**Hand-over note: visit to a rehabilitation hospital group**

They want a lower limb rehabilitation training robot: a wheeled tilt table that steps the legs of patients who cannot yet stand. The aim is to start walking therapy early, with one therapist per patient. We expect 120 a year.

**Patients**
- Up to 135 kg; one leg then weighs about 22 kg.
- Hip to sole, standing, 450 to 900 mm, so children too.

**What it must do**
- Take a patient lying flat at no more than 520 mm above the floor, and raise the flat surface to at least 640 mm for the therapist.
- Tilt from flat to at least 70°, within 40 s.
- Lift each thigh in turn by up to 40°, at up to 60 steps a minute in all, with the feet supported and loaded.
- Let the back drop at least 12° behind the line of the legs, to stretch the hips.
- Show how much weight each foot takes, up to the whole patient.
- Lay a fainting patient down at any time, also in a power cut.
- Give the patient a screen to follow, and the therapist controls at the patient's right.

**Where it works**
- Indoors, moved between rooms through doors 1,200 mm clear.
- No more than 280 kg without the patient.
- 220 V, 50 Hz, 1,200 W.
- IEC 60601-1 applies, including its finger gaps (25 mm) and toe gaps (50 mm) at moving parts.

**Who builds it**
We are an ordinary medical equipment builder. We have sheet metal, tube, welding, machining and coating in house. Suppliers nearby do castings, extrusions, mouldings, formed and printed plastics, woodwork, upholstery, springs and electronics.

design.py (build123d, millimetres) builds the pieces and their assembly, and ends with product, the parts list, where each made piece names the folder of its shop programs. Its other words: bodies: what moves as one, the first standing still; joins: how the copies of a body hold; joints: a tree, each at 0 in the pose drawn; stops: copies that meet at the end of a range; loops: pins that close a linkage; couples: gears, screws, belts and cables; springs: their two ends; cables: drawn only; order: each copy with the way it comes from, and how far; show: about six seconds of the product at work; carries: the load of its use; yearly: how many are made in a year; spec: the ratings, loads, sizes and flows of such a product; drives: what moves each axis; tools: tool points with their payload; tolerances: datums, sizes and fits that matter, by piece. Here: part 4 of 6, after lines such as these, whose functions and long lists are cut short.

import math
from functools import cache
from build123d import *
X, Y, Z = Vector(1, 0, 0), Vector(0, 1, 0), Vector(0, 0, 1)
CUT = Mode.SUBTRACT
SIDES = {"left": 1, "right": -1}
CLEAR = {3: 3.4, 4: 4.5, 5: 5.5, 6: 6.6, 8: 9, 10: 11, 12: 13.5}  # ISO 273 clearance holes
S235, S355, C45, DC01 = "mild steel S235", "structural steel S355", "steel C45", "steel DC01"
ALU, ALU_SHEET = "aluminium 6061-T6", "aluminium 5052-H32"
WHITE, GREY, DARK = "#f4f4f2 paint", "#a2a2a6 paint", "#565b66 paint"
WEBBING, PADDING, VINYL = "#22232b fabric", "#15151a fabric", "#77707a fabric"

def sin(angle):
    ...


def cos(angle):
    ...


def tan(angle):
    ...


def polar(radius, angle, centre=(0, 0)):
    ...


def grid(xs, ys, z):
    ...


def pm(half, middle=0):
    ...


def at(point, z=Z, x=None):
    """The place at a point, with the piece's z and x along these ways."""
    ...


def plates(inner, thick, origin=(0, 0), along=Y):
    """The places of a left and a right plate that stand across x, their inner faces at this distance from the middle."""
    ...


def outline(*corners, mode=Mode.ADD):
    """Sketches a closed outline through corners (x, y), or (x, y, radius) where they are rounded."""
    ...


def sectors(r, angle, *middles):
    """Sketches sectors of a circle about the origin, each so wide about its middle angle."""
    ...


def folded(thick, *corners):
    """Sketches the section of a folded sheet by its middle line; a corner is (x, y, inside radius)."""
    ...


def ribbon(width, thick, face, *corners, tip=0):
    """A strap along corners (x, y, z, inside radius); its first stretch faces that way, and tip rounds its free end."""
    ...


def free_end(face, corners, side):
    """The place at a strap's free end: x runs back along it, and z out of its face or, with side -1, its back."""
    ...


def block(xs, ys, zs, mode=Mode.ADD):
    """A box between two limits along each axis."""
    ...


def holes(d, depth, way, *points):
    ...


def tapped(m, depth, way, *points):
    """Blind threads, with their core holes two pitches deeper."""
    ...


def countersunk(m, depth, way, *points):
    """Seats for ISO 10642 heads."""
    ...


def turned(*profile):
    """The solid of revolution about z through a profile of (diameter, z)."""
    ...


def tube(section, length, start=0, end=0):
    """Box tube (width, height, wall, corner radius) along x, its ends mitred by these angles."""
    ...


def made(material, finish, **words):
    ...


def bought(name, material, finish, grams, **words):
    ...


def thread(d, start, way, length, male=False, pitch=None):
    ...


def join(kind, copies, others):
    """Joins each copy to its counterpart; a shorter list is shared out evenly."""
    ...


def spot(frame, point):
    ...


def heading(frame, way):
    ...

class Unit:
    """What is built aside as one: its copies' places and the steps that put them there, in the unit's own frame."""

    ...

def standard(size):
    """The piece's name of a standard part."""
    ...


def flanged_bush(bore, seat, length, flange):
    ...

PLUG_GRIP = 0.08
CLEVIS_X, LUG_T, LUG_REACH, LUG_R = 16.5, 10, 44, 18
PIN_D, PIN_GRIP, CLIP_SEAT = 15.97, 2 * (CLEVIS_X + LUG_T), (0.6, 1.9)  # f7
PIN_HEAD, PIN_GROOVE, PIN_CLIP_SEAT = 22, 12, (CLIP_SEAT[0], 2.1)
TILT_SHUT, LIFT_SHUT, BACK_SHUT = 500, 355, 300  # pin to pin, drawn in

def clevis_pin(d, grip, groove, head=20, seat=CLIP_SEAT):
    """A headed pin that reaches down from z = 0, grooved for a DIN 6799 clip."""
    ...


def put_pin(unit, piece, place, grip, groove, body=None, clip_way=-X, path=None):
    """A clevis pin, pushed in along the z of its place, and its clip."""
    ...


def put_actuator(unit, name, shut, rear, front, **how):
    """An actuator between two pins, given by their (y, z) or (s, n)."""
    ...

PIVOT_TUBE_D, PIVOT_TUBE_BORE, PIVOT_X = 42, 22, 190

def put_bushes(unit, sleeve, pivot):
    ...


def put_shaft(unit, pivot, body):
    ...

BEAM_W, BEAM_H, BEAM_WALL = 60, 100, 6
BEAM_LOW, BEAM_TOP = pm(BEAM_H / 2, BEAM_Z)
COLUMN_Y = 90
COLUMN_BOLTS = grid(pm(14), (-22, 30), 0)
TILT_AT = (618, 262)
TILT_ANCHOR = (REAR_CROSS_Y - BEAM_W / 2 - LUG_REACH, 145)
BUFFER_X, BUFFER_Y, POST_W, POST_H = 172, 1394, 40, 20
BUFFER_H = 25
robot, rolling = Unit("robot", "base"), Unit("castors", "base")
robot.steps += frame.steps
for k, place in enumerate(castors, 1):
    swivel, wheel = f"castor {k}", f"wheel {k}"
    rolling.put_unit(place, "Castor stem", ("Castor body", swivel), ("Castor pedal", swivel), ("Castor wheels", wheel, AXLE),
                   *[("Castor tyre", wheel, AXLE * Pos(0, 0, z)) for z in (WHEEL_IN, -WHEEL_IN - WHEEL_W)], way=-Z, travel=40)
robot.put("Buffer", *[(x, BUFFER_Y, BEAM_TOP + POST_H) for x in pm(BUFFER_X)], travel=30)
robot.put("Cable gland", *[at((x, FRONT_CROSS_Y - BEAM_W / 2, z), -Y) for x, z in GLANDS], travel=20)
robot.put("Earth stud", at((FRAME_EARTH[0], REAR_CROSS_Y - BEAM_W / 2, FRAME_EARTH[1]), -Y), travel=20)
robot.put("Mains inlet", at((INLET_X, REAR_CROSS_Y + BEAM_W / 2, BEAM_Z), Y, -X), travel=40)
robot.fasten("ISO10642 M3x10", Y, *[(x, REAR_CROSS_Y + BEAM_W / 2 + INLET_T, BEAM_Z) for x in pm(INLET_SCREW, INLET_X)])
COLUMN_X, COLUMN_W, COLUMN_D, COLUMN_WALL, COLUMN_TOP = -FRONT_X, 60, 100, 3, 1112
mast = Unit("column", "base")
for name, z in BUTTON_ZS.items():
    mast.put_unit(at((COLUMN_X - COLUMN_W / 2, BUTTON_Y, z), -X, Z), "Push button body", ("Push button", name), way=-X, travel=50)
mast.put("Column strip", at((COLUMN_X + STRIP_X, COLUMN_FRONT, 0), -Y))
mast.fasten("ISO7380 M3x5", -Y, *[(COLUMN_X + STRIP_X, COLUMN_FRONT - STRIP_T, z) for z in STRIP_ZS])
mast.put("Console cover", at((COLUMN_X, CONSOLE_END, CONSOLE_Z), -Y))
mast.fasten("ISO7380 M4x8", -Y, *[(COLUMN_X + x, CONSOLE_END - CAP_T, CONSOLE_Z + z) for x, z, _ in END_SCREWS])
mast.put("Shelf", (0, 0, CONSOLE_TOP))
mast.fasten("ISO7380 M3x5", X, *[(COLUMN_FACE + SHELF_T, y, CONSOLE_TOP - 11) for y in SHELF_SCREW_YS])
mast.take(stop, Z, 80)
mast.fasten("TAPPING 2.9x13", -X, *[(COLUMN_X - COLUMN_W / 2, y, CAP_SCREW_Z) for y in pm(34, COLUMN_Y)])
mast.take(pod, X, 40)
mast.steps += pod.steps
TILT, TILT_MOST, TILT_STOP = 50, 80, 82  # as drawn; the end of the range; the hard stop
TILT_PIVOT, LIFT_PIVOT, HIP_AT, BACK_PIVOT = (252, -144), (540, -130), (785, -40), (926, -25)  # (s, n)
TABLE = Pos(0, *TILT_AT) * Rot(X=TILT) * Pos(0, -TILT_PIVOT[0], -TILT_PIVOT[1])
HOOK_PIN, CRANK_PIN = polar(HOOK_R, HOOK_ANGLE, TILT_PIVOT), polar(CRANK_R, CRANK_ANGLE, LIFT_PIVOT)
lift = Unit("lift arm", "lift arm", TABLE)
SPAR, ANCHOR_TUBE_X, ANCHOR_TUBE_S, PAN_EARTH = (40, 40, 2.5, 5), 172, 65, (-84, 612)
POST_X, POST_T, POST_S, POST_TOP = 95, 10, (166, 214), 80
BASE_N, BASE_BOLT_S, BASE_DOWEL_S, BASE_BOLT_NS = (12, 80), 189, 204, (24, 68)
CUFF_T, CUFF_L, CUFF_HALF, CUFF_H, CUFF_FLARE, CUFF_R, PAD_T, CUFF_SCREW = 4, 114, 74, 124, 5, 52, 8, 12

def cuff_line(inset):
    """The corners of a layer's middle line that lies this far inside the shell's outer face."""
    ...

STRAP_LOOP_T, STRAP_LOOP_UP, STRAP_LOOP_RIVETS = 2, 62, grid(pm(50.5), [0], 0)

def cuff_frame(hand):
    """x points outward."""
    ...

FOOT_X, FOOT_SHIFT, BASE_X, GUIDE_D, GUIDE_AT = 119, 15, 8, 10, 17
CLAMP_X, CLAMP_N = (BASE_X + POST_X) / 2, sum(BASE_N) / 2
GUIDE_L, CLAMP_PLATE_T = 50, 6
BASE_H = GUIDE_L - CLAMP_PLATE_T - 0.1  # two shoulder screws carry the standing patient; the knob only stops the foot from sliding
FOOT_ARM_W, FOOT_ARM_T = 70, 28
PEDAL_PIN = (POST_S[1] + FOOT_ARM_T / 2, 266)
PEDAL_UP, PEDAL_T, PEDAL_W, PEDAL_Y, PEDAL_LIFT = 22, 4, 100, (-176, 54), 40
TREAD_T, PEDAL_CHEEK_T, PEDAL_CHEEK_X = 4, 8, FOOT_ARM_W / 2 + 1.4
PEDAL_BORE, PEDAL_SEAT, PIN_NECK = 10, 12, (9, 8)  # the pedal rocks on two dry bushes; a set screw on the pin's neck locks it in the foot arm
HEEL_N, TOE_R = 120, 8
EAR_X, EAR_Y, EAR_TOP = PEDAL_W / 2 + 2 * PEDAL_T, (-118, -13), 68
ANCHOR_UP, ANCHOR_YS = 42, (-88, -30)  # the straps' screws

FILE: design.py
@made(ALU_SHEET, "#eceeed paint")
def make_pedal():
    """About its pin: y toward the toe, z up the table."""
    sole, ear, heel = PEDAL_UP + PEDAL_T / 2, EAR_X - PEDAL_T / 2, PEDAL_Y[0] - 1.5 * PEDAL_T
    with BuildPart() as pedal:
        with BuildSketch(Plane.XY.offset(PEDAL_UP)):
            outline((-PEDAL_W / 2, PEDAL_Y[0], 18), (PEDAL_W / 2, PEDAL_Y[0], 18), (PEDAL_W / 2, PEDAL_Y[1], 32), (-PEDAL_W / 2, PEDAL_Y[1], 32))
        extrude(amount=PEDAL_T)
        with BuildSketch(Plane.XZ.offset(-EAR_Y[1])):
            folded(PEDAL_T, (-ear, EAR_TOP), (-ear, sole, PEDAL_T), (ear, sole, PEDAL_T), (ear, EAR_TOP))
        extrude(amount=EAR_Y[1] - EAR_Y[0])
        with BuildSketch(Plane.YZ):
            folded(PEDAL_T, (heel, EAR_TOP), (heel, sole, PEDAL_T), (0, sole))
        extrude(amount=25, both=True)
        fillet(pedal.edges().filter_by(lambda e: abs(e.length - PEDAL_T) < 1e-3).group_by(Axis.Z)[-1], 6)
        with BuildSketch(Plane.YZ):
            with Locations((sum(EAR_Y) / 2, EAR_TOP - 11)):
                SlotOverall(94, 7)
        extrude(amount=EAR_X, both=True, mode=CUT)
        holes(5, 2 * EAR_X, X, *[(-EAR_X, y, ANCHOR_UP) for y in ANCHOR_YS])  # in both ears: it suits either foot
    return pedal.part


@made(ALU_SHEET, "#eceeed paint")
def make_pedal_cheek():
    with BuildPart() as cheek:
        with BuildSketch():
            outline((-50, PEDAL_UP), (-50, PEDAL_UP - 8), (-12, -14, 16), (16, -14, 14), (16, PEDAL_UP))
            Circle(PEDAL_SEAT / 2, mode=CUT)  # H7
        extrude(amount=PEDAL_CHEEK_T)
    return cheek.part


@made("rubber", "#585a70 rubber")
def make_tread():
    half = PEDAL_W / 2
    with BuildPart() as tread:
        with BuildSketch():
            outline((-half, PEDAL_Y[0], 18), (half, PEDAL_Y[0], 18), (half, PEDAL_Y[1], 32), (-half, PEDAL_Y[1], 32))
        extrude(amount=TREAD_T)
    return tread.part


PEDAL_GRIP = 2 * (PEDAL_CHEEK_X + PEDAL_CHEEK_T)


@made("stainless steel 303", "stainless steel")
def make_pedal_pin():
    (neck, wide), middle = PIN_NECK, -PEDAL_GRIP / 2
    with BuildPart() as pin:
        add(clevis_pin(PEDAL_BORE - 0.02, PEDAL_GRIP, 8))  # f7
        add(turned((neck, middle - wide / 2), (PEDAL_BORE, middle - wide / 2), (PEDAL_BORE, middle + wide / 2), (neck, middle + wide / 2)), mode=CUT)
    return pin.part


@bought("flanged composite bush 10 x 12 x 9, flange 18", "mild steel strip with sintered bronze and PTFE lining", "tin-plated steel", 3.4)
def make_pedal_bush():
    return flanged_bush(PEDAL_BORE, PEDAL_SEAT, PEDAL_CHEEK_T, 18)


def pedal_frame(side):
    return at((side * FOOT_X, *PEDAL_PIN), Y, -X)


def put_foot(unit, hand):
    side, slider, body = SIDES[hand], f"{hand} slider", f"{hand} foot"
    foot = Unit(body, body, TABLE)
    foot.put("Foot arm", at((0, PEDAL_PIN[0], 0), -side * Y, side * X), way=Y)
    foot.put("Heel buffer", at((side * FOOT_X, POST_S[1] + FOOT_ARM_T, HEEL_N), Y), travel=20)
    sole = Unit(f"{hand} pedal", f"{hand} pedal", TABLE * pedal_frame(side))
    pedal = sole.put("Pedal", (0, 0, 0))
    cheeks = sole.put("Pedal cheek", *plates(PEDAL_CHEEK_X, PEDAL_CHEEK_T), way=-Z)
    join("weld", cheeks, pedal)  # TIG
    join("press", sole.put("Pedal bush", *[at((way * PEDAL_CHEEK_X, 0, 0), -way * X) for way in SIDES.values()], travel=15), cheeks)
    join("glue", sole.put("Tread", (0, 0, PEDAL_UP + PEDAL_T)), pedal)
    foot.take(sole, Y, 60)
    put_pin(foot, "Pedal pin", at((side * FOOT_X + PEDAL_GRIP / 2, *PEDAL_PIN), X, Y), PEDAL_GRIP, 8)
    foot.fasten("ISO4026 M6x16", Z, (side * FOOT_X, PEDAL_PIN[0], PEDAL_PIN[1] + PIN_NECK[0] / 2 + 16))
    seat = Unit(f"{hand} foot base", slider, TABLE)
    base = seat.put("Foot base", at((side * CLAMP_X, POST_S[1], CLAMP_N), Y, side * X), way=Z)
    join("press", seat.put(standard("ISO2338 6x20"), *[at((side * (POST_X - 10), BASE_DOWEL_S, n), side * X) for n in BASE_BOLT_NS], travel=20), base)
    last = Unit("", slider, TABLE)
    last.take(seat, path=[(-side * 12, 0, 0), (0, 0, 100)])
    last.fasten("ISO4762 M8x25", side * X, *[(side * (POST_X + POST_T), BASE_BOLT_S, n) for n in BASE_BOLT_NS])
    last.take(foot, Y, 40)
    under = at((side * CLAMP_X, POST_S[1] - BASE_H, CLAMP_N), -Y)
    last.put("Clamp plate", under, travel=20, body=body)
    last.put("Guide screw", *[at((side * x, POST_S[1], CLAMP_N), -Y) for x in pm(GUIDE_AT, CLAMP_X)], travel=70, body=body)
    last.put("Foot knob", under * Pos(0, 0, CLAMP_PLATE_T), travel=70, body=body)
    unit.steps += last.steps


# ---------------------------------------------------------------- Back frame and cushion

SPAR_X, SPAR_N, SPAR_S = 160, -15, (BACK_PIVOT[0] + 32, 1480)
SPAR_W = SPAR[0]
SPAR_LOW, SPAR_TOP = pm(SPAR_W / 2, SPAR_N)
CROSS_SS, OUTRIGGER_SS, REST_S = (1244, SPAR_S[1] - SPAR_W / 2), (1040, 1305), TILT_PIVOT[0] + BUFFER_Y - TILT_AT[0]
REST_N = TILT_PIVOT[1] + BEAM_TOP + POST_H + BUFFER_H - TILT_AT[1]  # it stands on the buffers when the table is flat
BACK_PIN = (CROSS_SS[0], SPAR_LOW - LUG_REACH)
SIDE_RAIL_X, SIDE_RAIL_S, PLUG_HEAD = 287, (1020, 1335), 5
INDEX_T, INDEX_H, INDEX_RAIL_PITCH = 10, 30, 25
INDEX_FACE, ELBOW_S = SIDE_RAIL_X + SPAR_W / 2, 1160
HEAD_BAR_D, HEAD_BAR_X, HEAD_BAR_N, HEAD_BEND, BATTEN_S = 25, 70, -17.5, 50, 1700
HEAD_D, HEAD_AT, HEAD_STRAIGHT, HEAD_SWEEP, HEAD_END, HEAD_BEND_R = 30, (1853, 100), 130, 8, 120, 120
HEAD_WALL, HEAD_BAR_WALL, COPE = 2, 2.5, 9
BOARD_N, PLY_T, FOAM_T, FOAM_R, VINYL_T = SPAR_TOP, 12, 32, 12, 1
CUSHION_N = BOARD_N + PLY_T + FOAM_T + VINYL_T
CUSHION = ((295, 840, 110), (295, 1500, 150), (175, 1680, 200), (150, 1826, 110))  # half of its outline, with the corners' radii

CUSHION_SCREWS, BATTEN_SCREWS = grid(pm(SPAR_X), (985, 1400), 0), grid(pm(35), [BATTEN_S], 0)
TAIL_NOTCH = (228, 1012)  # only foam overhangs the thigh arm's tail
TABLE_STRAP_X, TABLE_STRAP_SS, STRAP_SLOT = 113, (1075, CROSS_SS[0] + SPAR_W / 2 + 1), (56, 10)  # the harness is strapped to the frame through the cushion
STRAP_SLOTS = grid(pm(TABLE_STRAP_X), TABLE_STRAP_SS, 0)
PIPING_D, HINGE_T = 3, 6


@made(S235, WHITE)
def make_back_spar():
    with BuildPart() as spar:
        add(tube(SPAR, SPAR_S[1] - SPAR_S[0]))
        for d, up in ((CLEAR[6], 1), (12, -1)):  # the screws' heads pass the lower wall
            holes(d, SPAR[2], -up * Z, *[(s - SPAR_S[0], 0, up * SPAR_W / 2) for _, s, _ in CUSHION_SCREWS[:2]])
    return spar.part


@made(S235, WHITE)
def make_back_cross_tube():
    return tube(SPAR, 2 * SPAR_X - SPAR_W)


@made(S235, WHITE)
def make_outrigger():
    return tube(SPAR, SIDE_RAIL_X - SPAR_X - SPAR_W)


@made(S235, WHITE)
def make_rest_leg():
    return tube(SPAR, SPAR_LOW - REST_N - PLUG_HEAD)


@made(S235, WHITE)
def make_side_rail():
    return tube(SPAR, SIDE_RAIL_S[1] - SIDE_RAIL_S[0])


@made(S355, WHITE)
def make_hinge_plate():
    low, high = SPAR_LOW - BACK_PIVOT[1] + 4, SPAR_TOP - BACK_PIVOT[1] - 2
    with BuildPart() as plate:
        with BuildSketch():
            outline((-28, -28, 28), (20, -28, 28), (60, low), (130, low, 6), (130, high, 6), (-28, high, 27))
            Circle(PIVOT_TUBE_D / 2 + 0.15, mode=CUT)
        extrude(amount=HINGE_T)
    return plate.part


@made(S235, WHITE)
def make_index_strip():
    with BuildPart() as strip:
        block((SIDE_RAIL_S[0] + 5, SIDE_RAIL_S[1] - 5), (0, INDEX_H), (0, INDEX_T))
        holes(6, INDEX_T, Z, *[(ELBOW_S + INDEX_RAIL_PITCH * k, INDEX_H / 2, 0) for k in range(-5, 7)])
    return strip.part


@made(S235, GREY)
def make_head_bar():
    """From the back frame along y, then up to the head rail."""
    end, top = HEAD_AT[0] - SPAR_S[1], HEAD_AT[1] - HEAD_BAR_N
    with BuildPart() as bar:
        with BuildLine(Plane.YZ):
            FilletPolyline((0, 0), (end, 0), (end, top - COPE), radius=HEAD_BEND)
        with BuildSketch(Plane.XZ):
            Circle(HEAD_BAR_D / 2)
            Circle(HEAD_BAR_D / 2 - HEAD_BAR_WALL, mode=CUT)
        sweep()
        holes(HEAD_D, 2 * HEAD_D, X, (-HEAD_D, end, top))  # coped to the rail
    return bar.part


HEAD_TIP = polar(HEAD_END, -HEAD_SWEEP, (HEAD_STRAIGHT, 0))


@made(S235, GREY)
def make_head_rail():
    with BuildPart() as rail:
        with BuildLine() as line:
            FilletPolyline((-HEAD_TIP[0], HEAD_TIP[1]), (-HEAD_STRAIGHT, 0), (HEAD_STRAIGHT, 0), HEAD_TIP, radius=HEAD_BEND_R)
        with BuildSketch(Plane(HEAD_TIP, z_dir=polar(1, -HEAD_SWEEP))):
            Circle(HEAD_D / 2)
            Circle(HEAD_D / 2 - HEAD_WALL, mode=CUT)
        sweep(path=line.wire())
    return rail.part


BATTEN_T = BOARD_N - HEAD_BAR_N - HEAD_BAR_D / 2


@made(S235, GREY)
def make_batten():
    with BuildPart() as batten:
        block(pm(HEAD_BAR_X + 20), pm(15, BATTEN_S), (0, BATTEN_T))
        holes(CLEAR[6], BATTEN_T, Z, *BATTEN_SCREWS)
    return batten.part


@bought("tube end plug or cap, plug for tube 40 x 40 x 1-2.5", "polyethylene", "#f4f4f2 plastic", 9)
def make_tube_plug():
    with BuildPart() as plug:
        with BuildSketch():
            RectangleRounded(SPAR_W, SPAR_W, SPAR[3])
        extrude(amount=PLUG_HEAD)
        fillet(plug.edges().group_by(Axis.Z)[-1], 2)
        with BuildSketch():
            RectangleRounded(*[SPAR_W - 2 * SPAR[2] + PLUG_GRIP] * 2, SPAR[3] - SPAR[2] + PLUG_GRIP / 2)
            RectangleRounded(29, 29, 1, mode=CUT)
        extrude(amount=-13)
    return plug.part


@bought("domed end plug for round tube 30 x 2", "polyethylene", "#b9babf plastic", 4.5)
def make_head_rail_plug():
    d = HEAD_D - 2 * HEAD_WALL + PLUG_GRIP
    return turned((0, 0), (20, 0), (20, -12), (d - 1, -12), (d, -11), (d, 0), (HEAD_D, 0), (HEAD_D, 4, 2), (0, 4))


def cushion_pad(inset, low, high, edge=0):
    """The cushion's outline, set in, between two heights."""
    with BuildPart() as pad:
        with BuildSketch(Plane.XY.offset(low)):
            outline(*CUSHION, *[(-x, s, r) for x, s, r in CUSHION[::-1]])
            if inset:
                offset(amount=-inset)
        extrude(amount=high - low)
        if edge:
            fillet(pad.edges().group_by(Axis.Z)[-1], edge)
    return pad.part


def strap_slots(lining=0):
    with BuildSketch() as slots:
        with Locations(*STRAP_SLOTS):
            SlotOverall(*[size + 2 * lining for size in STRAP_SLOT])
    return slots.sketch


def slotted_pad(inset, low):
    """The cushion's outside, set in, from this height up."""
    high = PLY_T + FOAM_T + VINYL_T - inset
    with BuildPart() as pad:
        add(cushion_pad(inset, low, high, FOAM_R + VINYL_T - inset))
        extrude(strap_slots(inset), amount=2 * high, both=True, mode=CUT)
        if inset < VINYL_T:
            fillet([edge for slot in pad.faces().sort_by(Axis.Z)[-1].inner_wires() for edge in slot.edges()], VINYL_T - inset)
    return pad.part


TEE_FLANGE, TEE_T = 19, 1.3


@made("plywood", "birch")
def make_cushion_board():
    with BuildPart() as board:
        add(cushion_pad(VINYL_T, 0, PLY_T))
        with BuildSketch():
            with Locations(*grid(pm(TAIL_NOTCH[0] + 100), [TAIL_NOTCH[1] - 100], 0)):
                RectangleRounded(200, 200, 20)
            add(strap_slots(VINYL_T))
        extrude(amount=PLY_T, mode=CUT)
        holes(8, PLY_T, Z, *CUSHION_SCREWS, *BATTEN_SCREWS)
        holes(TEE_FLANGE + 1, TEE_T, -Z, *[(x, s, PLY_T) for x, s, _ in CUSHION_SCREWS + BATTEN_SCREWS])
    return board.part


@made("foam", "#d9d4bd foam")
def make_cushion_foam():
    with BuildPart() as foam:
        add(cushion_pad(VINYL_T, 0, FOAM_T, FOAM_R))
        extrude(strap_slots(VINYL_T), amount=FOAM_T, mode=CUT)
    return foam.part


@made("fabric", VINYL)
def make_cushion_cover():
    with BuildPart() as cover:
        add(slotted_pad(0, 0))
        add(slotted_pad(VINYL_T, -1), mode=CUT)  # it lines the straps' slots too
    return cover.part


@bought("vinyl piping 3 mm, 2.8 m", "PVC", "#666069 fabric", 25)
def make_cushion_piping():
    low = INDEX_H + 0.3  # it just clears the index strips
    with BuildPart() as piping:
        add(cushion_pad(-PIPING_D, low, low + PIPING_D))
        fillet(piping.faces().filter_by(Plane.XY).edges(), 0.4 * PIPING_D)
        add(cushion_pad(0, 0, PLY_T + FOAM_T), mode=CUT)
    return piping.part


@bought("tee nut M6 x 9, four prongs, steel", "mild steel", "zinc steel", 3.8, threads=[thread(6, (0, 0, TEE_T), -Z, 9)])
def make_tee_nut():
    return turned((6, TEE_T - 9), (7.6, TEE_T - 9), (8 + PLUG_GRIP, TEE_T - 8), (8 + PLUG_GRIP, 0), (TEE_FLANGE, 0), (TEE_FLANGE, TEE_T), (6, TEE_T))


back = Unit("back frame", "back", TABLE)
hinge = back.put("Pivot tube", at((0, *BACK_PIVOT), X))
hinge_plates = [back.put("Hinge plate", place, way=side * X)[0] for side, place in zip(SIDES.values(), plates(SPAR_X - SPAR_W / 2 - HINGE_T, HINGE_T, BACK_PIVOT))]
spars = back.put("Back spar", *[at((side * SPAR_X, SPAR_S[0], SPAR_N), Z, Y) for side in SIDES.values()])
join("weld", hinge_plates, hinge), join("weld", hinge_plates, spars)
cross_tubes = back.put("Back cross tube", *[(SPAR_W / 2 - SPAR_X, s, SPAR_N) for s in CROSS_SS])
for cross_tube in cross_tubes:
    join("weld", [cross_tube], spars)
join("weld", back.put("Actuator lug", *plates(CLEVIS_X, LUG_T, BACK_PIN, -Z), way=-Z), cross_tubes[:1])
outriggers = back.put("Outrigger", *[at((side * (SPAR_X + SPAR_W / 2), s, SPAR_N), Z, side * X) for side in SIDES.values() for s in OUTRIGGER_SS])
side_rails = back.put("Side rail", *[at((side * SIDE_RAIL_X, SIDE_RAIL_S[0], SPAR_N), Z, Y) for side in SIDES.values()])
rest_legs = back.put("Rest leg", *[at((side * SPAR_X, REST_S, SPAR_LOW), Y, -Z) for side in SIDES.values()], way=-Z)
index_strips = back.put("Index strip", *plates(INDEX_FACE - INDEX_T, INDEX_T, (0, SPAR_TOP)), way=Z)
head_bars = back.put("Head bar", *[(side * HEAD_BAR_X, SPAR_S[1], HEAD_BAR_N) for side in SIDES.values()], way=Y)
head_rail = back.put("Head rail", (0, *HEAD_AT))
for these, those in ((outriggers, spars), (outriggers, side_rails), (rest_legs, spars), (index_strips, side_rails), (head_bars, cross_tubes[1:]), (head_bars, head_rail),
                     (head_bars, back.put("Batten", (0, 0, BOARD_N - BATTEN_T)))):
    join("weld", these, those)
put_bushes(back, hinge, BACK_PIVOT)
rest_feet = back.put("Tube plug", *[at((side * SPAR_X, REST_S, REST_N + PLUG_HEAD), -Z) for side in SIDES.values()], travel=20)
join("press", rest_feet, rest_legs)
for side, spar, side_rail in zip(SIDES.values(), spars, side_rails):
    join("press", back.put("Tube plug", *[at((side * SIDE_RAIL_X, s, SPAR_N), way) for s, way in zip(SIDE_RAIL_S, (-Y, Y))], travel=20), [side_rail])
    join("press", back.put("Tube plug", at((side * SPAR_X, SPAR_S[1], SPAR_N), Y), travel=20), [spar])
    join("press", back.put("Head rail plug", at((side * HEAD_TIP[0], HEAD_AT[0] + HEAD_TIP[1], HEAD_AT[1]), (side * cos(HEAD_SWEEP), -sin(HEAD_SWEEP), 0)), travel=20), head_rail)

cushion = Unit("cushion", "back", TABLE * Pos(0, 0, BOARD_N))
plywood = cushion.put("Cushion board", (0, 0, 0))
join("press", cushion.put("Tee nut", *[(x, s, PLY_T - TEE_T) for x, s, _ in CUSHION_SCREWS + BATTEN_SCREWS], travel=15), plywood)
join("glue", cushion.put("Cushion foam", (0, 0, PLY_T)), plywood)
vinyl = cushion.put("Cushion cover", (0, 0, 0))
join("glue", vinyl, plywood)
join("sew", cushion.put("Cushion piping", (0, 0, 0), travel=40), vinyl)

# ---------------------------------------------------------------- Arm supports

SWIVEL_AT, SWIVEL_RANGE, LINK_L, LINK_ANGLE, FOREARM_ANGLE = (336, 113), (-18, 72), 100, -31, 56  # in x and n
ARM_T, ARM_LINK_T, ARM_LINK_R, SHOE_T, LINING_T = 12, 8, 19, 10, 1
# The knob's stud is the index pin: it passes both links and a hole of the bracket between them, and draws them tight on their linings.
KNOB_R, KNOB_STEP, KNOB_HOLE, QUADRANT_R = 35, 18, 8.2, 44
KNOB_ANGLES = [LINK_ANGLE + turn for turn in range(SWIVEL_RANGE[0], SWIVEL_RANGE[1] + 1, KNOB_STEP)]
KEEPER_D, KEEPER_R = 5, 12  # a dowel in a slot of the bracket ends the swing
ELBOW_AT = polar(LINK_L, LINK_ANGLE, SWIVEL_AT)
SHOE_N = SPAR_TOP + INDEX_H / 2
FOREARM_BAR, SADDLE_Y, TROUGH_SCREW_YS = 50, (27, 86), (35, 77)
TROUGH_UP, TROUGH_DIP, TROUGH_Y = 22, 16, (-12, 182)
TROUGH_FLOOR, TROUGH_R, TROUGH_T, TROUGH_FLARE, TROUGH_RIM = 28, 22, 5, 8, 28
WING_YS, WING_H = ((40, 84), (146, TROUGH_Y[1])), 28
WRIST_Y, WRIST_W, WRIST_R, WRIST_BEND, HAND_W, HAND_L = 200, 56, 40, 60, 88, 55
BAND_Y, BAND_W, BAND_T, BAND_H = 120, 52, 4, 72
CRADLE_T, CRADLE_RIM = 2, (4.5, 7)  # the rims' width and height


@made(ALU_SHEET, "aluminium")
def make_arm_shoe():
    with BuildPart() as shoe:
        with BuildSketch():
            RectangleRounded(2 * INDEX_RAIL_PITCH + 22, INDEX_H, 4)
        extrude(amount=SHOE_T)
        holes(CLEAR[6], SHOE_T, Z, *grid(pm(INDEX_RAIL_PITCH), [0], 0))
    return shoe.part


@made(ALU_SHEET, "aluminium")
def make_arm_bracket():
    x, n, r = INDEX_FACE + SHOE_T - SWIVEL_AT[0], SHOE_N - SWIVEL_AT[1], ARM_LINK_R
    with BuildPart() as bracket:
        with BuildSketch() as shape:
            outline((x, n - 13), (x + 14, n - 13, 5), (r, n + 30, 30), (r, r, r), (-r, r, r))
            sectors(QUADRANT_R, KNOB_ANGLES[-1] - KNOB_ANGLES[0] + 2 * KNOB_STEP, (KNOB_ANGLES[0] + KNOB_ANGLES[-1]) / 2)
            fillet(shape.vertices().filter_by(lambda v: abs(math.hypot(v.X, v.Y) - QUADRANT_R) < 0.01), 6)
            with Locations(*[polar(KNOB_R, angle) for angle in KNOB_ANGLES]):
                Circle(KNOB_HOLE / 2, mode=CUT)
            Circle(5.1, mode=CUT)
            SlotArc(CenterArc((0, 0), KEEPER_R, LINK_ANGLE + SWIVEL_RANGE[0], SWIVEL_RANGE[1] - SWIVEL_RANGE[0], mode=Mode.PRIVATE), KEEPER_D + 0.2, mode=CUT)
        extrude(amount=ARM_T / 2, both=True)
    return bracket.part


def arm_link(screw):
    with BuildPart() as link:
        with BuildSketch():
            SlotCenterToCenter(LINK_L, 2 * ARM_LINK_R)
            with Locations((-LINK_L / 2, 0), (LINK_L / 2, 0)):
                Circle(5.1, mode=CUT)
        extrude(amount=ARM_LINK_T / 2, both=True)
        holes(KEEPER_D, ARM_LINK_T, Z, *grid(pm(LINK_L / 2 - KEEPER_R), [0], -ARM_LINK_T / 2))  # H7, reamed through both links together
        holes(screw, ARM_LINK_T, Z, (KNOB_R - LINK_L / 2, 0, -ARM_LINK_T / 2))
    return link.part


@made("stainless steel 304", "aluminium")
def make_lower_arm_link():
    return arm_link(KNOB_HOLE)


@made("stainless steel 304", "aluminium")
def make_upper_arm_link():
    return arm_link(8)


@made(ALU_SHEET, "aluminium")
def make_forearm_bar():
    """From the elbow along y."""
    with BuildPart() as bar:
        with BuildSketch():
            outline((-ARM_LINK_R, -ARM_LINK_R, ARM_LINK_R), (ARM_LINK_R, -ARM_LINK_R, ARM_LINK_R), (ARM_LINK_R, FOREARM_BAR, 5), (-ARM_LINK_R, FOREARM_BAR, 5))
            Circle(5.1, mode=CUT)
        extrude(amount=ARM_T / 2, both=True)
        holes(KEEPER_D + 0.1, ARM_T, Z, (*polar(KEEPER_R, LINK_ANGLE + 270 - FOREARM_ANGLE), -ARM_T / 2))
    return bar.part


TROUGH_SEAT = Pos(0, 0, TROUGH_UP) * Rot(X=-TROUGH_DIP)  # over the forearm bar's face


@made(ALU_SHEET, "aluminium")
def make_arm_saddle():
    """Stands on edge on the forearm bar and reaches over its end."""
    near, far = [polar(y, -TROUGH_DIP, (0, TROUGH_UP)) for y in SADDLE_Y]
    with BuildPart() as saddle:
        with BuildSketch():
            outline((near[0], 0), (FOREARM_BAR, 0), (FOREARM_BAR, -ARM_T), (far[0], -ARM_T - 4, 4), far, near)
        extrude(amount=ARM_T / 2, both=True)
        tapped(5, 9, (*polar(-1, 90 - TROUGH_DIP), 0), *[(*polar(y, -TROUGH_DIP, (0, TROUGH_UP)), 0) for y in TROUGH_SCREW_YS])
    return saddle.part


def trough_corner(out):
    """Where floor and flank meet, so far outside the trough."""
    return TROUGH_FLOOR / 2 + (TROUGH_R + TROUGH_T + out) * tan(45 - TROUGH_FLARE / 2), -out


@made(ALU_SHEET, "#585b64 paint")
def make_arm_trough():
    """From the elbow along y, its floor on z = 0."""
    corner, (near, far) = trough_corner(-TROUGH_T / 2), TROUGH_Y
    rim = polar(TROUGH_RIM, 90 - TROUGH_FLARE, corner)
    wrist = Axis((0, WRIST_Y, TROUGH_T + WRIST_R), X)
    with BuildPart() as trough:
        with BuildSketch(Plane.XZ.offset(-far)):
            folded(TROUGH_T, (-rim[0], rim[1]), (-corner[0], corner[1], TROUGH_R), (*corner, TROUGH_R), rim)
        extrude(amount=far - near)
        for side in SIDES.values():
            with BuildSketch(Plane((side * rim[0], 0, rim[1]), x_dir=Y, z_dir=(cos(TROUGH_FLARE), 0, -side * sin(TROUGH_FLARE)))):
                for start, end in WING_YS:
                    outline((start, 0), (end, 0), (end - 3, WING_H, 15), (start + 3, WING_H, 15))
            extrude(amount=TROUGH_T / 2, both=True)
        with BuildSketch():
            outline((-TROUGH_FLOOR / 2, far), (TROUGH_FLOOR / 2, far), (WRIST_W / 2, WRIST_Y), (-WRIST_W / 2, WRIST_Y))
        extrude(amount=TROUGH_T)
        revolve(trough.faces().sort_by(Axis.Y)[-1], wrist, WRIST_BEND)
        with BuildSketch(Plane(Pos(wrist.position) * Rot(X=WRIST_BEND) * Pos(0, 0, -WRIST_R))):
            outline((-WRIST_W / 2, 0), (WRIST_W / 2, 0), (HAND_W / 2, HAND_L, 8), (-HAND_W / 2, HAND_L, 8))
        extrude(amount=-TROUGH_T)
        countersunk(5, TROUGH_T, -Z, *grid([0], TROUGH_SCREW_YS, TROUGH_T))
    return trough.part


@made("PA12", "#cfd2d8 plastic")
def make_band_cradle():
    """It hugs the trough; the band runs between its two rims."""
    inner = BAND_W / 2 + 0.5
    outer = inner + CRADLE_RIM[0]
    with BuildPart() as cradle:
        for thick, (near, far) in ((CRADLE_T, pm(inner)), (CRADLE_RIM[1], (inner, outer)), (CRADLE_RIM[1], (-outer, -inner))):
            corner, r = trough_corner(thick / 2), TROUGH_R + TROUGH_T
            top = polar(TROUGH_RIM + (TROUGH_T + thick) / 2 * tan(45 - TROUGH_FLARE / 2), 90 - TROUGH_FLARE, corner)
            with BuildSketch(Plane.XZ.offset(-far)):
                folded(thick, (-top[0], top[1]), (-corner[0], corner[1], r), (*corner, r), top)
            extrude(amount=far - near)
        block(pm(TROUGH_FLOOR / 2), (outer, outer + 14), (-5, 0))
    return cradle.part


@made("fabric", PADDING)
def make_arm_band():
    low, r = trough_corner(CRADLE_T + BAND_T / 2), TROUGH_R + TROUGH_T + CRADLE_T
    high = polar(BAND_H, 90 - TROUGH_FLARE, low)
    with BuildPart() as band:
        with BuildSketch(Plane.XZ):
            folded(BAND_T, (-1, high[1]), (-high[0], high[1], r + 8), (-low[0], low[1], r), (*low, r), (*high, r + 8), (1, high[1]))
        extrude(amount=BAND_W / 2, both=True)
    return band.part


@bought("friction lining ring 38 x 30 x 1, moulded, friction 0.45", "phenolic resin", "#4a4038 plastic", 0.8)
def make_friction_ring():  # they take the play out of the joint
    return turned((30, 0), (2 * ARM_LINK_R, 0), (2 * ARM_LINK_R, LINING_T), (30, LINING_T))


ARM_GRIP = ARM_T + 2 * (LINING_T + ARM_LINK_T)


@made("stainless steel 303", "stainless steel")
def make_arm_pin():
    return clevis_pin(10, ARM_GRIP, 8)


def arm_support(hand):
    side, body = SIDES[hand], f"{hand} arm"
    place = lambda point, angle=0, s=0: at((side * point[0], ELBOW_S + s, point[1]), -side * Y, (side * cos(angle), 0, sin(angle)))
    support = Unit(f"{hand} arm support", body, TABLE)
    shoe = support.put("Arm shoe", at((side * INDEX_FACE, ELBOW_S, SHOE_N), side * X), body="back")
    bracket = support.put("Arm bracket", place(SWIVEL_AT), way=side * X, body="back")
    join("weld", bracket, shoe)  # TIG
    linings = lambda x, n: [at((side * x, ELBOW_S + way * ARM_T / 2, n), way * Y) for way in (-1, 1)]
    join("glue", support.put("Friction ring", *linings(*SWIVEL_AT), travel=20, body="back"), bracket)
    link = lambda name, way: support.put(name, place(polar(LINK_L / 2, LINK_ANGLE, SWIVEL_AT), LINK_ANGLE, way * (ARM_GRIP - ARM_LINK_T) / 2), way=way * Y)
    lower = link("Lower arm link", -1)
    along = Vector(side * cos(FOREARM_ANGLE), 0, sin(FOREARM_ANGLE))
    face = at((side * ELBOW_AT[0], ELBOW_S + ARM_T / 2, ELBOW_AT[1]), Y, along.cross(Y))
    forearm = Unit(f"{hand} forearm", body, TABLE)
    bar = forearm.put("Forearm bar", place(ELBOW_AT, FOREARM_ANGLE - 90), way=Y)
    join("weld", forearm.put("Arm saddle", face * at((0, 0, 0), X, Y), way=Y), bar)  # TIG
    join("glue", forearm.put("Friction ring", *linings(*ELBOW_AT), travel=20), bar)
    support.take(forearm, Y, 60)
    keepers = [polar(r, LINK_ANGLE, SWIVEL_AT) for r in (KEEPER_R, LINK_L - KEEPER_R)]
    join("press", support.put(standard(f"ISO2338 {KEEPER_D}x28"), *[at((side * x, ELBOW_S - ARM_GRIP / 2, n), Y) for x, n in keepers], travel=30), lower)
    link("Upper arm link", 1)
    for x, n in (SWIVEL_AT, ELBOW_AT):
        put_pin(support, "Arm pin", at((side * x, ELBOW_S - ARM_GRIP / 2, n), -Y, side * X), ARM_GRIP, 8, clip_way=X)
    under = place(polar(KNOB_R, LINK_ANGLE, SWIVEL_AT), s=-ARM_GRIP / 2).position
    support.put("Arm knob", at(under, -Y), travel=40, body=f"{hand} arm knob")
    seat = face * TROUGH_SEAT
    trough = support.put("Arm trough", seat)
    support.fasten("ISO10642 M5x12", heading(seat, Z), *[spot(seat, (0, y, TROUGH_T)) for y in TROUGH_SCREW_YS])
    cradle = support.put("Band cradle", seat * Pos(0, BAND_Y, 0), way=heading(seat, -Z), travel=40)
    join("glue", cradle, trough)
    join("glue", support.put("Arm band", seat * Pos(0, BAND_Y, 0), way="wound"), cradle)
    return support


# ---------------------------------------------------------------- Straps, harness and pillow

STRAP_T, FOOT_STRAP_W, CUFF_STRAP_W, WEB_T, WEB_W, HOOK_TAPE_T = 3, 50, 86, 2, 44, 1.5
WING_OUT = Vector(-cos(CUFF_FLARE), 0, -sin(CUFF_FLARE))


def on_wing(side, up, out=0):
    """A point of a cuff strap that lies on the outer (1) or inner (-1) wing, or so far off it."""
    x, n = polar(out, -CUFF_FLARE, polar(up, 90 - CUFF_FLARE, cuff_line(CUFF_T - STRAP_T / 2)[0]))
    return side * x, 0, n


# Each cuff strap is sewn to the inner wing. It goes over the thigh, through the loop on the outer wing and back onto itself, where its hook tape holds.
CUFF_STRAPS = {"left": ("Open cuff strap", (on_wing(-1, 50), (*on_wing(-1, 192), 5), (84, -252, 22))),
               "right": ("Closed cuff strap", (on_wing(-1, 50), (*on_wing(-1, CUFF_H + 26), 28), (0, 0, CUFF_H + 62, 90), (*on_wing(1, CUFF_H + 26), 28),
                                               (*on_wing(1, STRAP_LOOP_UP - 7), 3), (*on_wing(1, STRAP_LOOP_UP - 7, 14), 3), (186, 0, 70)))}


def cuff_strap(hand):
    with BuildPart() as strap:
        add(ribbon(CUFF_STRAP_W, STRAP_T, WING_OUT, *CUFF_STRAPS[hand][1], tip=16))
    return strap.part


@made("fabric", PADDING)
def make_open_cuff_strap():
    return cuff_strap("left")


@made("fabric", PADDING)
def make_closed_cuff_strap():
    return cuff_strap("right")


def hook_tape(width, length, r):
    with BuildPart() as tape:
        with BuildSketch(Plane.XY.offset(STRAP_T / 2)):
            with Locations((length / 2 + 2, 0)):
                RectangleRounded(length, width - 4, r)
        extrude(amount=HOOK_TAPE_T)
    return tape.part


@made("fabric", "#3a3e4b fabric")
def make_cuff_hook_tape():
    return hook_tape(CUFF_STRAP_W, 80, 14)


@made("fabric", "#3a3e4b fabric")
def make_foot_hook_tape():
    return hook_tape(FOOT_STRAP_W, 66, 8)


# Each pedal has an ankle strap and an instep strap on its inner ear. They go over the foot, through the outer ear's slot and back onto themselves.
# As they hang: hand, screw, angle and length of the first stretch, second fold and tip, from the screw.
FOOT_STRAPS = {"Ankle strap": ("right", 0, -8, 47, (68, -38, 59), (50, -205, -73)), "Instep strap": ("right", 1, 10, 57, (60, -133, 64), (118, -277, -95)),
               "Loose ankle strap": ("left", 0, -13, 55, (16, -82, 16), (242, -134, -22)), "Loose instep strap": ("left", 1, -15, 62, (42, -75, 25), (38, -346, -162))}


def foot_strap_line(name):
    _, _, angle, first, fold, tip = FOOT_STRAPS[name]
    return (0, *polar(16, angle)), (0, *polar(-first, angle), 5), (*fold, 5), tip


def foot_strap(name):
    with BuildPart() as strap:
        add(ribbon(FOOT_STRAP_W, STRAP_T, X, *foot_strap_line(name), tip=10))
        holes(CLEAR[5], STRAP_T, X, (-STRAP_T / 2, 0, 0))
    return strap.part


@made("fabric", WEBBING)
def make_ankle_strap():
    return foot_strap("Ankle strap")


@made("fabric", WEBBING)
def make_instep_strap():
    return foot_strap("Instep strap")


@made("fabric", WEBBING)
def make_loose_ankle_strap():
    return foot_strap("Loose ankle strap")


@made("fabric", WEBBING)
def make_loose_instep_strap():
    return foot_strap("Loose instep strap")


VEST_T, VEST_X, VEST_GAP, VEST_R, VEST_S, FLAP_S, VEST_N = 5, 178, 40, 24, (1025, 1320), 1225, 168
VEST_BACK = CUSHION_N + VEST_T
PILLOW_X, PILLOW_S, PILLOW_H, HEM_N, HEM = 188, (1372, 1650), 74, 76, 22


@made("fabric", PADDING)
def make_vest():
    x, low, high = VEST_X - VEST_T / 2, CUSHION_N + VEST_T / 2, VEST_N - VEST_T / 2
    side_low, side_high = VEST_BACK + VEST_R + 2, VEST_N - VEST_T - VEST_R - 2
    with BuildPart() as vest:
        with BuildSketch(Plane.XZ.offset(-VEST_S[1])):
            folded(VEST_T, (-VEST_GAP, high), (-x, high, VEST_R), (-x, low, VEST_R), (x, low, VEST_R), (x, high, VEST_R), (VEST_GAP, high))
        extrude(amount=VEST_S[1] - VEST_S[0])
        with BuildSketch(Plane.YZ):  # arm holes
            outline((VEST_S[1], side_low), (FLAP_S, side_high), (FLAP_S, VEST_N), (VEST_S[1], VEST_N))
        extrude(amount=VEST_X, both=True, mode=CUT)
        fillet(vest.edges().filter_by(Axis.Z).filter_by(lambda e: abs(abs(e.center().X) - VEST_GAP) < 0.01), 25)
        extrude(strap_slots(), amount=VEST_BACK, mode=CUT)
    return vest.part


TABLE_STRAP_LOW = (TABLE_STRAP_SS[0], BOARD_N - WEB_T), (CROSS_SS[0] - SPAR_W / 2 + 2, SPAR_LOW - WEB_T / 2)  # from the board to the cross tube
TABLE_STRAP_WAY = (Vector(0, *TABLE_STRAP_LOW[1]) - Vector(0, *TABLE_STRAP_LOW[0])).normalized()
TABLE_SLIDE_AT = Vector(0, *TABLE_STRAP_LOW[0]) + TABLE_STRAP_WAY * 85


@made("fabric", WEBBING)
def make_table_strap():
    """Sewn along the vest's back from pelvis to chest, it goes through the cushion and round the frame's cross tube; its ends meet in a slide."""
    (low, high), top, (board, under) = TABLE_STRAP_SS, VEST_BACK + WEB_T / 2, TABLE_STRAP_LOW
    ends = [tuple(TABLE_SLIDE_AT + TABLE_STRAP_WAY * gap)[1:] for gap in pm(0.5)]
    with BuildPart() as strap:
        with BuildSketch(Plane.YZ):
            folded(WEB_T, ends[0], (*board, 3), (low, top, 3), (high, top, 3), (high, under[1], SPAR[3]), (*under, SPAR[3]), ends[1])
        extrude(amount=WEB_W / 2, both=True)
    return strap.part


@made("fabric", PADDING)
def make_vest_collar():
    n = VEST_BACK + VEST_T / 2
    with BuildPart() as collar:
        add(ribbon(2 * (VEST_X - VEST_R - VEST_T - 2), VEST_T, Z, (0, VEST_S[1] - 50, n), (0, VEST_S[1] + 5, n, 30), (0, VEST_S[1] + 52, n + 50), tip=40))
    return collar.part


@made("fabric", PADDING)
def make_side_pad():
    with BuildPart() as pad:
        with BuildSketch():
            outline((1105, 96, 10), (1300, 70, 80), (1440, 120, 20), (1440, 160, 20), (1290, 198, 250), (1115, 135, 20))
        extrude(amount=VEST_T)
    return pad.part


@made("fabric", PADDING)
def make_leg_pad():
    with BuildPart() as pad:
        with BuildSketch():
            outline((-40, 790, 30), (40, 790, 30), (40, VEST_S[0] + 70), (-40, VEST_S[0] + 70))
        extrude(amount=VEST_T)
    return pad.part


TONGUE_SLOT_Y, TONGUE_T, BUCKLE_SLOT_Y, ANCHOR_W, ANCHOR_T = 66, 6, -31, 38, 1.2  # the anchor straps are of seat belt webbing
LEG_STRAP_KNEE, LEG_STRAP_LOOP = (VEST_S[0] - 6, VEST_N - VEST_T - WEB_T / 2), (785, 72)
LEG_STRAP_WAY = (Vector(0, *LEG_STRAP_LOOP) - Vector(0, *LEG_STRAP_KNEE)).normalized()
LEG_BUCKLE_SEAT = at(Vector(0, *LEG_STRAP_KNEE) + LEG_STRAP_WAY * 155, LEG_STRAP_WAY.cross(X)) * Pos(0, 0, -WEB_T / 2)  # y runs up the strap
LEG_SLOT_Y, LEG_TAIL, LEG_SEAM = 28, 95, 75


def looped(y, z, thick, tail):
    """The corners of a strap's end that is led through a buckle's slot at y and laid back."""
    return (y + tail, z + TONGUE_T + 1.5 * thick), (y, z + TONGUE_T + 1.5 * thick, TONGUE_T / 2), (y, z + thick / 2, TONGUE_T / 2)


def in_leg_buckle(y, tail):
    """The same at the leg buckle, as (s, n)."""
    return [(*tuple((LEG_BUCKLE_SEAT * Pos(0, along, up)).position)[1:], *r) for along, up, *r in looped(y, 0, WEB_T, tail)]


@made("fabric", WEBBING)
def make_front_strap():
    """It carries the leg buckle, runs up the vest's front, and is sewn through it to the shoulder buckle's strap: the padding carries no load."""
    with BuildPart() as strap:
        with BuildSketch(Plane.YZ):
            folded(WEB_T, *in_leg_buckle(LEG_SLOT_Y, 30), (*LEG_STRAP_KNEE, 12), (FLAP_S - 3, LEG_STRAP_KNEE[1]))
        extrude(amount=WEB_W / 2, both=True)
    return strap.part


@made("fabric", WEBBING)
def make_leg_strap():
    """Sewn onto the table strap behind the pelvis, it comes up through the groin to the leg buckle's tongue, and is drawn tight by its tail."""
    low, high = CUSHION_N + WEB_T / 2, VEST_BACK + 1.5 * WEB_T
    with BuildPart() as strap:
        with BuildSketch(Plane.YZ):
            folded(WEB_T, *in_leg_buckle(-LEG_SLOT_Y, -LEG_TAIL), (*LEG_STRAP_LOOP, 8), (LEG_STRAP_LOOP[0], low, 8), (VEST_S[0] - 50, low, 30), (VEST_S[0] - 10, high, 30),
                   (TABLE_STRAP_SS[0] + 4 + LEG_SEAM, high))
        extrude(amount=WEB_W / 2, both=True)
    return strap.part


LEG_BUCKLE = "side-release harness buckle with self-locking adjuster for 44 mm webbing, 9 kN"


def leg_buckle_half(*corners):
    """The frame round a strap's slot, and the half's outline from there to the middle."""
    end = LEG_SLOT_Y + 11
    with BuildPart() as half:
        with BuildSketch(Plane.XY.offset(WEB_T)):
            outline((27, end, 4), *corners, *[(-x, *rest) for x, *rest in corners[::-1]], (-27, end, 4))
            with Locations((0, LEG_SLOT_Y)):
                RectangleRounded(WEB_W + 2, TONGUE_T + WEB_T, 1, mode=CUT)
        extrude(amount=TONGUE_T)
    return half.part


@bought(LEG_BUCKLE, "aluminium", "black paint", 45)
def make_leg_buckle():
    with BuildPart() as buckle:
        add(leg_buckle_half((27, 16, 3), (19, 11, 4), (19, -8, 4), (23, -14)))
        for side in SIDES.values():  # its release levers
            with BuildSketch(Plane.XY.offset(WEB_T + 1)):
                outline((side * 18, -6), (side * 27, -2, 3), (side * 25, 8, 2), (side * 18, 8))
            extrude(amount=TONGUE_T - 2, dir=Z)
    return buckle.part


@bought(LEG_BUCKLE, "aluminium", "black paint", 25)
def make_leg_buckle_tongue():
    return leg_buckle_half((27, 18, 2), (23, 14))


@made("fabric", PADDING)
def make_strap_pad():
    with BuildPart() as pad:
        with BuildSketch():
            RectangleRounded(WEB_W + 16, 105, 10)
        extrude(amount=VEST_T)
    return pad.part


@made("fabric", WEBBING)
def make_belt():
    """A tab at each side of the vest, by which it is pulled down under the patient; it closes nothing."""
    with BuildPart() as belt:
        with BuildSketch():
            outline((-WEB_W / 2, 0), (WEB_W / 2, 0), (WEB_W / 2, 175, 6), (-WEB_W / 2, 175, 6))
        extrude(amount=WEB_T)
    return belt.part


WAIST_ANGLE = 112
CHEST_BUCKLE, WAIST_BUCKLE = Pos(88, 1136, VEST_N) * Rot(Z=90), Pos(106, 1036, VEST_N) * Rot(Z=WAIST_ANGLE)
CHEST_SPARE, WAIST_SPARE = 150, 110  # each tail is doubled so far: let out, the straps close round a girth of 1100


def let_in(spare):
    """The corners of a strap's end that is drawn through a buckle's tongue, with its tail folded double."""
    y, (low, middle, top) = TONGUE_SLOT_Y, [WEB_T / 2 + k * (TONGUE_T + WEB_T) for k in range(3)]
    return (0, y + 16, top), (0, y + spare, top, WEB_T), (0, y + spare, middle, WEB_T), (0, y, middle, WEB_T), (0, y, low, WEB_T)


@made("fabric", WEBBING)
def make_chest_strap():
    with BuildPart() as strap:
        add(ribbon(WEB_W, WEB_T, Z, *let_in(CHEST_SPARE), (0, 225, WEB_T / 2)))
    return strap.part


WAIST_RUN, WAIST_END_S = 235, 1085  # to its first fold; its sewn end

@made("fabric", WEBBING)
def make_waist_strap():
    """It lies slack: from the buckle's tongue it turns over and goes round to the vest's right side, where it is sewn on."""
    *end, (x, s, n, r) = [(*(WAIST_BUCKLE * Pos(*c[:3])).position, *c[3:]) for c in (*let_in(WAIST_SPARE), (0, WAIST_RUN, WEB_T / 2, 4))]
    side, slope = -VEST_X - WEB_T / 2, tan(WAIST_ANGLE - 90)
    corner_n = n - (x - side) * slope
    with BuildPart() as strap:
        add(ribbon(WEB_W, WEB_T, Z, *end, (x, s, n, r), (side, s, corner_n, r), (side, WAIST_END_S, corner_n - (WAIST_END_S - s) * slope)))
    return strap.part


@made("fabric", WEBBING)
def make_anchor_strap():
    with BuildPart() as strap:
        with BuildSketch(Plane.YZ):
            folded(ANCHOR_T, *looped(BUCKLE_SLOT_Y + 1.5, 0, ANCHOR_T, -40), (-74, ANCHOR_T / 2))
        extrude(amount=ANCHOR_W / 2, both=True)
    return strap.part


def over_rail(start, leave):
    """For a strap that comes from start (y, z) over the head rail at the origin: the way in, and the corner where it turns to leave."""
    r = HEAD_D / 2 + WEB_T / 2
    enter = math.degrees(math.atan2(-start[1], -start[0]) + math.asin(r / math.hypot(*start)))
    return enter, polar(r / cos((enter - leave) / 2), 90 + (enter + leave) / 2)


SHOULDER_AT, SHOULDER_L, TAIL_L = 86, 600, 175  # along the head rail's swept end; from there to the buckle's button
SHOULDER_KNEE = (112 - SHOULDER_L, VEST_N + WEB_T / 2 - HEAD_AT[1])
SHOULDER_IN, SHOULDER_CORNER = over_rail(SHOULDER_KNEE, -90 - TILT)


@made("fabric", WEBBING)
def make_shoulder_strap():
    with BuildPart() as strap:
        with BuildSketch(Plane.YZ):
            folded(WEB_T, *looped(TONGUE_SLOT_Y - SHOULDER_L, VEST_N - HEAD_AT[1], WEB_T, 30), (*SHOULDER_KNEE, 60), (*SHOULDER_CORNER, HEAD_D / 2), polar(TAIL_L + 35, -90 - TILT, SHOULDER_CORNER))
        extrude(amount=WEB_W / 2, both=True)
    return strap.part


PILLOW_STRAP_X, PILLOW_KNEE = 27, (PILLOW_S[1] + HEM + 6 - HEAD_AT[0], HEM_N + WEB_T / 2 - HEAD_AT[1])
PILLOW_IN, PILLOW_CORNER = over_rail(PILLOW_KNEE, -70)


@made("fabric", WEBBING)
def make_pillow_strap():
    under = polar((HEAD_D + WEB_T) / 2 / cos(50), -30)
    with BuildPart() as strap:
        with BuildSketch(Plane.YZ):
            folded(WEB_T, (PILLOW_KNEE[0] - HEM - 4, PILLOW_KNEE[1]), (*PILLOW_KNEE, 30), (*PILLOW_CORNER, HEAD_D / 2), (*under, HEAD_D / 2), polar(80, 190, under))
        extrude(amount=WEB_W / 2, both=True)
    return strap.part


@bought("ladder lock for 44 mm webbing", "POM", "#3a3c44 plastic", 12)
def make_ladder_lock():
    with BuildPart() as lock:
        with BuildSketch():
            RectangleRounded(WEB_W + 8, 30, 4)
            with GridLocations(0, 13, 1, 2):
                RectangleRounded(WEB_W - 2, 7, 2, mode=CUT)
        extrude(amount=5)
    return lock.part


@bought("three-bar slide for 44 mm webbing, 9 kN", "steel", "black paint", 24)
def make_strap_slide():
    """The strap runs along y, over its outer bars and under its middle bar."""
    with BuildPart() as slide:
        with BuildSketch():
            RectangleRounded(WEB_W + 8, 30, 3)
            with GridLocations(0, 13, 1, 2):
                Rectangle(WEB_W + 0.2, 7, mode=CUT)
        extrude(amount=WEB_T / 2 + 2.5, both=True)
        block(pm(WEB_W / 2 + 0.1), pm(3), (-WEB_T - 2, WEB_T / 2), CUT)
        for side in SIDES.values():
            block(pm(WEB_W / 2 + 0.1), (side * 10, side * 15), (-WEB_T / 2, WEB_T + 2), CUT)
    return slide.part


BUCKLE = "harness buckle with self-locking adjuster tongue for 44 mm webbing, 9 kN"


@bought(BUCKLE, "ABS on steel", "#1d1e23 plastic", 95)
def make_buckle():
    with BuildPart() as buckle:
        with BuildSketch():
            outline((-23, -42, 5), (23, -42, 5), (24, 30, 5), (-24, 30, 5))
        extrude(amount=17)
        fillet(buckle.edges().group_by(Axis.Z)[-1], 4)
        block(pm(12), pm(14), (13, 17), CUT)
        for ys, zs in (((-42, -27), (0, ANCHOR_T)), ((-42, -27), (ANCHOR_T + TONGUE_T, 17)), ((BUCKLE_SLOT_Y - 2.5, -27), (0, 17))):  # the anchor strap's bar
            block(pm(ANCHOR_W / 2 + 0.5), ys, zs, CUT)
    return buckle.part


@bought(BUCKLE, "ABS", "#ee4030 plastic", 4)
def make_buckle_button():
    with BuildPart() as button:
        block(pm(12), pm(14), (13, 18))
        fillet(button.edges().filter_by(Axis.Z), 3)
    return button.part


@bought(BUCKLE, "steel", "#8e9099 paint", 55)
def make_buckle_tongue():
    with BuildPart() as tongue:
        with BuildSketch(Plane.XY.offset(WEB_T)):
            outline((-12, 30), (12, 30), (12, 42), (27, 46, 4), (27, 78, 4), (-27, 78, 4), (-27, 46, 4), (-12, 42))
            with Locations((0, TONGUE_SLOT_Y)):
                RectangleRounded(WEB_W + 2, TONGUE_T + WEB_T, 1, mode=CUT)
        extrude(amount=TONGUE_T)
    return tongue.part


PILLOW = "foam pillow 380 x 280 x 75 in a vinyl cover with a hem for straps"


@bought(PILLOW, "foam", "#857e88 fabric", 400)
def make_pillow():
    with BuildPart() as pillow:
        with BuildSketch(Plane.YZ):
            outline((PILLOW_S[0] - 26, CUSHION_N, 8), (PILLOW_S[1], CUSHION_N, 18), (PILLOW_S[1], CUSHION_N + PILLOW_H - 8, 42), (sum(PILLOW_S) / 2, CUSHION_N + PILLOW_H + 4, 600),
                    (PILLOW_S[0] + 26, CUSHION_N + PILLOW_H - 6, 70))
        extrude(amount=PILLOW_X - 4, both=True)
        fillet(pillow.faces().filter_by(Plane.YZ).edges(), 7)
    return pillow.part


@bought(PILLOW, "fabric", "#857e88 fabric", 20)
def make_pillow_hem():
    with BuildPart() as hem:
        block(pm(PILLOW_X - 20), (PILLOW_S[1], PILLOW_S[1] + HEM), (HEM_N - 3, HEM_N))
    return hem.part


def put_buckle(unit, place):
    """Gives its anchor strap and its tongue."""
    body, _, tongue = unit.put_unit(place, "Buckle", "Buckle button", "Buckle tongue", travel=30)
    anchor = unit.put("Anchor strap", place, way="threaded")
    join("tie", anchor, [body])
    return anchor, [tongue]


def put_soft(unit):
    """Cuff and foot straps, the pillow and the harness."""
    for k, (hand, (piece, corners)) in enumerate(CUFF_STRAPS.items(), 1):
        strap = unit.put(piece, cuff_frame(hand), way="threaded", body=f"{hand} cuff")
        join("sew", strap, [f"Cuff wings-{k}"])
        join("sew", unit.put("Cuff hook tape", cuff_frame(hand) * free_end(WING_OUT, corners, 1), travel=10, body=f"{hand} cuff"), strap)
    for piece, (hand, screw, *_) in FOOT_STRAPS.items():
        side, body = SIDES[hand], f"{hand} pedal"
        seat, out = Vector(side * (FOOT_X - EAR_X - STRAP_T / 2), PEDAL_PIN[0] + ANCHOR_UP, PEDAL_PIN[1] + ANCHOR_YS[screw]), -side * X
        strap = unit.put(piece, Pos(seat), way="threaded", body=body)
        join("sew", unit.put("Foot hook tape", Pos(seat) * free_end(X, foot_strap_line(piece), -side), travel=3, body=body), strap)
        unit.put("Small washer", at(seat + out * STRAP_T / 2, out), travel=6, body=body)
        unit.fasten("ISO7380 M5x8", out, seat + out * (STRAP_T / 2 + 1), body=body, travel=10)

    soft = Unit("", "back", TABLE)
    _, hem = soft.put_unit(Pos(), "Pillow", "Pillow hem")
    for x in pm(PILLOW_STRAP_X):
        strap = soft.put("Pillow strap", (x, *HEAD_AT), way="tied")
        join("sew", strap, [hem]), join("tie", strap, head_rail)
        lock = Pos(x, *HEAD_AT) * Pos(0, *polar(100, PILLOW_IN, PILLOW_KNEE)) * Rot(X=PILLOW_IN) * Pos(0, 0, WEB_T / 2)
        join("sew", soft.put("Ladder lock", lock, travel=20), strap)
    vest = soft.put("Vest", (0, 0, 0))
    sewn = soft.put("Vest collar", (0, 0, 0), way=Z - Y, travel=30) + soft.put("Leg pad", *[(x, 0, VEST_BACK) for x in pm(50)], way=-Y)
    for x in pm(TABLE_STRAP_X):
        slide = soft.put("Strap slide", at(TABLE_SLIDE_AT + X * x, X.cross(TABLE_STRAP_WAY)), way=-Z, travel=20)
        strap = soft.put("Table strap", (x, 0, 0), way="tied")
        join("tie", strap, cross_tubes[:1] + slide)
        seat = Pos(x, 0, 0) * LEG_BUCKLE_SEAT
        buckle, tongue = soft.put_unit(seat, "Leg buckle", ("Leg buckle tongue", None, Rot(Z=180)), travel=30)
        front, leg = [soft.put(piece, (x, 0, 0), way="threaded") for piece in ("Front strap", "Leg strap")]
        join("tie", front + leg, [buckle, tongue]), join("sew", leg, strap)
        join("sew", soft.put("Strap pad", seat * Pos(0, 0, -VEST_T), way=heading(seat, -Z), travel=10), front)
        sewn += strap + front
    sewn += soft.put("Side pad", at((-VEST_X - VEST_T, 0, 0), X), way=-X, travel=30)
    sewn += soft.put("Belt", at((VEST_X, 1100, 120), X, (0, -0.25, 0.97)), at((VEST_T - VEST_X, 1060, 112), X, (0, -0.15, 1)), travel=20)
    for piece, buckle, place in (("Chest strap", CHEST_BUCKLE, CHEST_BUCKLE), ("Waist strap", WAIST_BUCKLE, Pos())):
        anchor, tongue = put_buckle(soft, buckle)
        strap = soft.put(piece, place, way="threaded")
        join("tie", strap, tongue)
        sewn += anchor + strap
    for side in SIDES.values():
        x, s = polar(SHOULDER_AT, -HEAD_SWEEP, (HEAD_STRAIGHT, HEAD_AT[0]))
        place = Pos(side * x, s, HEAD_AT[1]) * Rot(Z=-side * HEAD_SWEEP)
        anchor, tongue = put_buckle(soft, place * Pos(0, -SHOULDER_L, VEST_N - HEAD_AT[1]))
        low, high = [place * Pos(0, *polar(along, SHOULDER_IN, SHOULDER_KNEE)) * Rot(X=SHOULDER_IN) for along in (62, 440)]
        slide = soft.put("Strap slide", high, travel=20)
        strap = soft.put("Shoulder strap", place, way="tied")
        join("sew", soft.put("Strap pad", low * Pos(0, 0, WEB_T / 2), travel=20), strap)
        join("tie", strap, head_rail + tongue + slide)
        sewn += anchor
    join("sew", sewn, vest)
    unit.steps += soft.steps


# ---------------------------------------------------------------- Final assembly

robot.take(mast, Z, 60)
robot.fasten("ISO4762 M8x16", -Z, *[(COLUMN_X + x, COLUMN_Y + y, BEAM_TOP - BEAM_WALL) for x, y, _ in COLUMN_BOLTS], travel=120)
robot.steps += rolling.steps
robot.take(lift, path=[(0, 15, 0), (0, 0, 400)])
table = Unit("table", "leg frame", TABLE)
put_shaft(table, TILT_PIVOT, "base")
robot.steps += table.steps
HOOK_WORLD = spot(TABLE, (0, *HOOK_PIN))[1:]
put_actuator(robot, "tilt", TILT_SHUT, TILT_ANCHOR, HOOK_WORLD, way=-Z, travel=160)
for point, body in ((TILT_ANCHOR, "base"), (HOOK_WORLD, "lift arm")):
    put_pin(robot, "Actuator pin", at((PIN_GRIP / 2, *point), X, Z), PIN_GRIP, PIN_GROOVE, body)
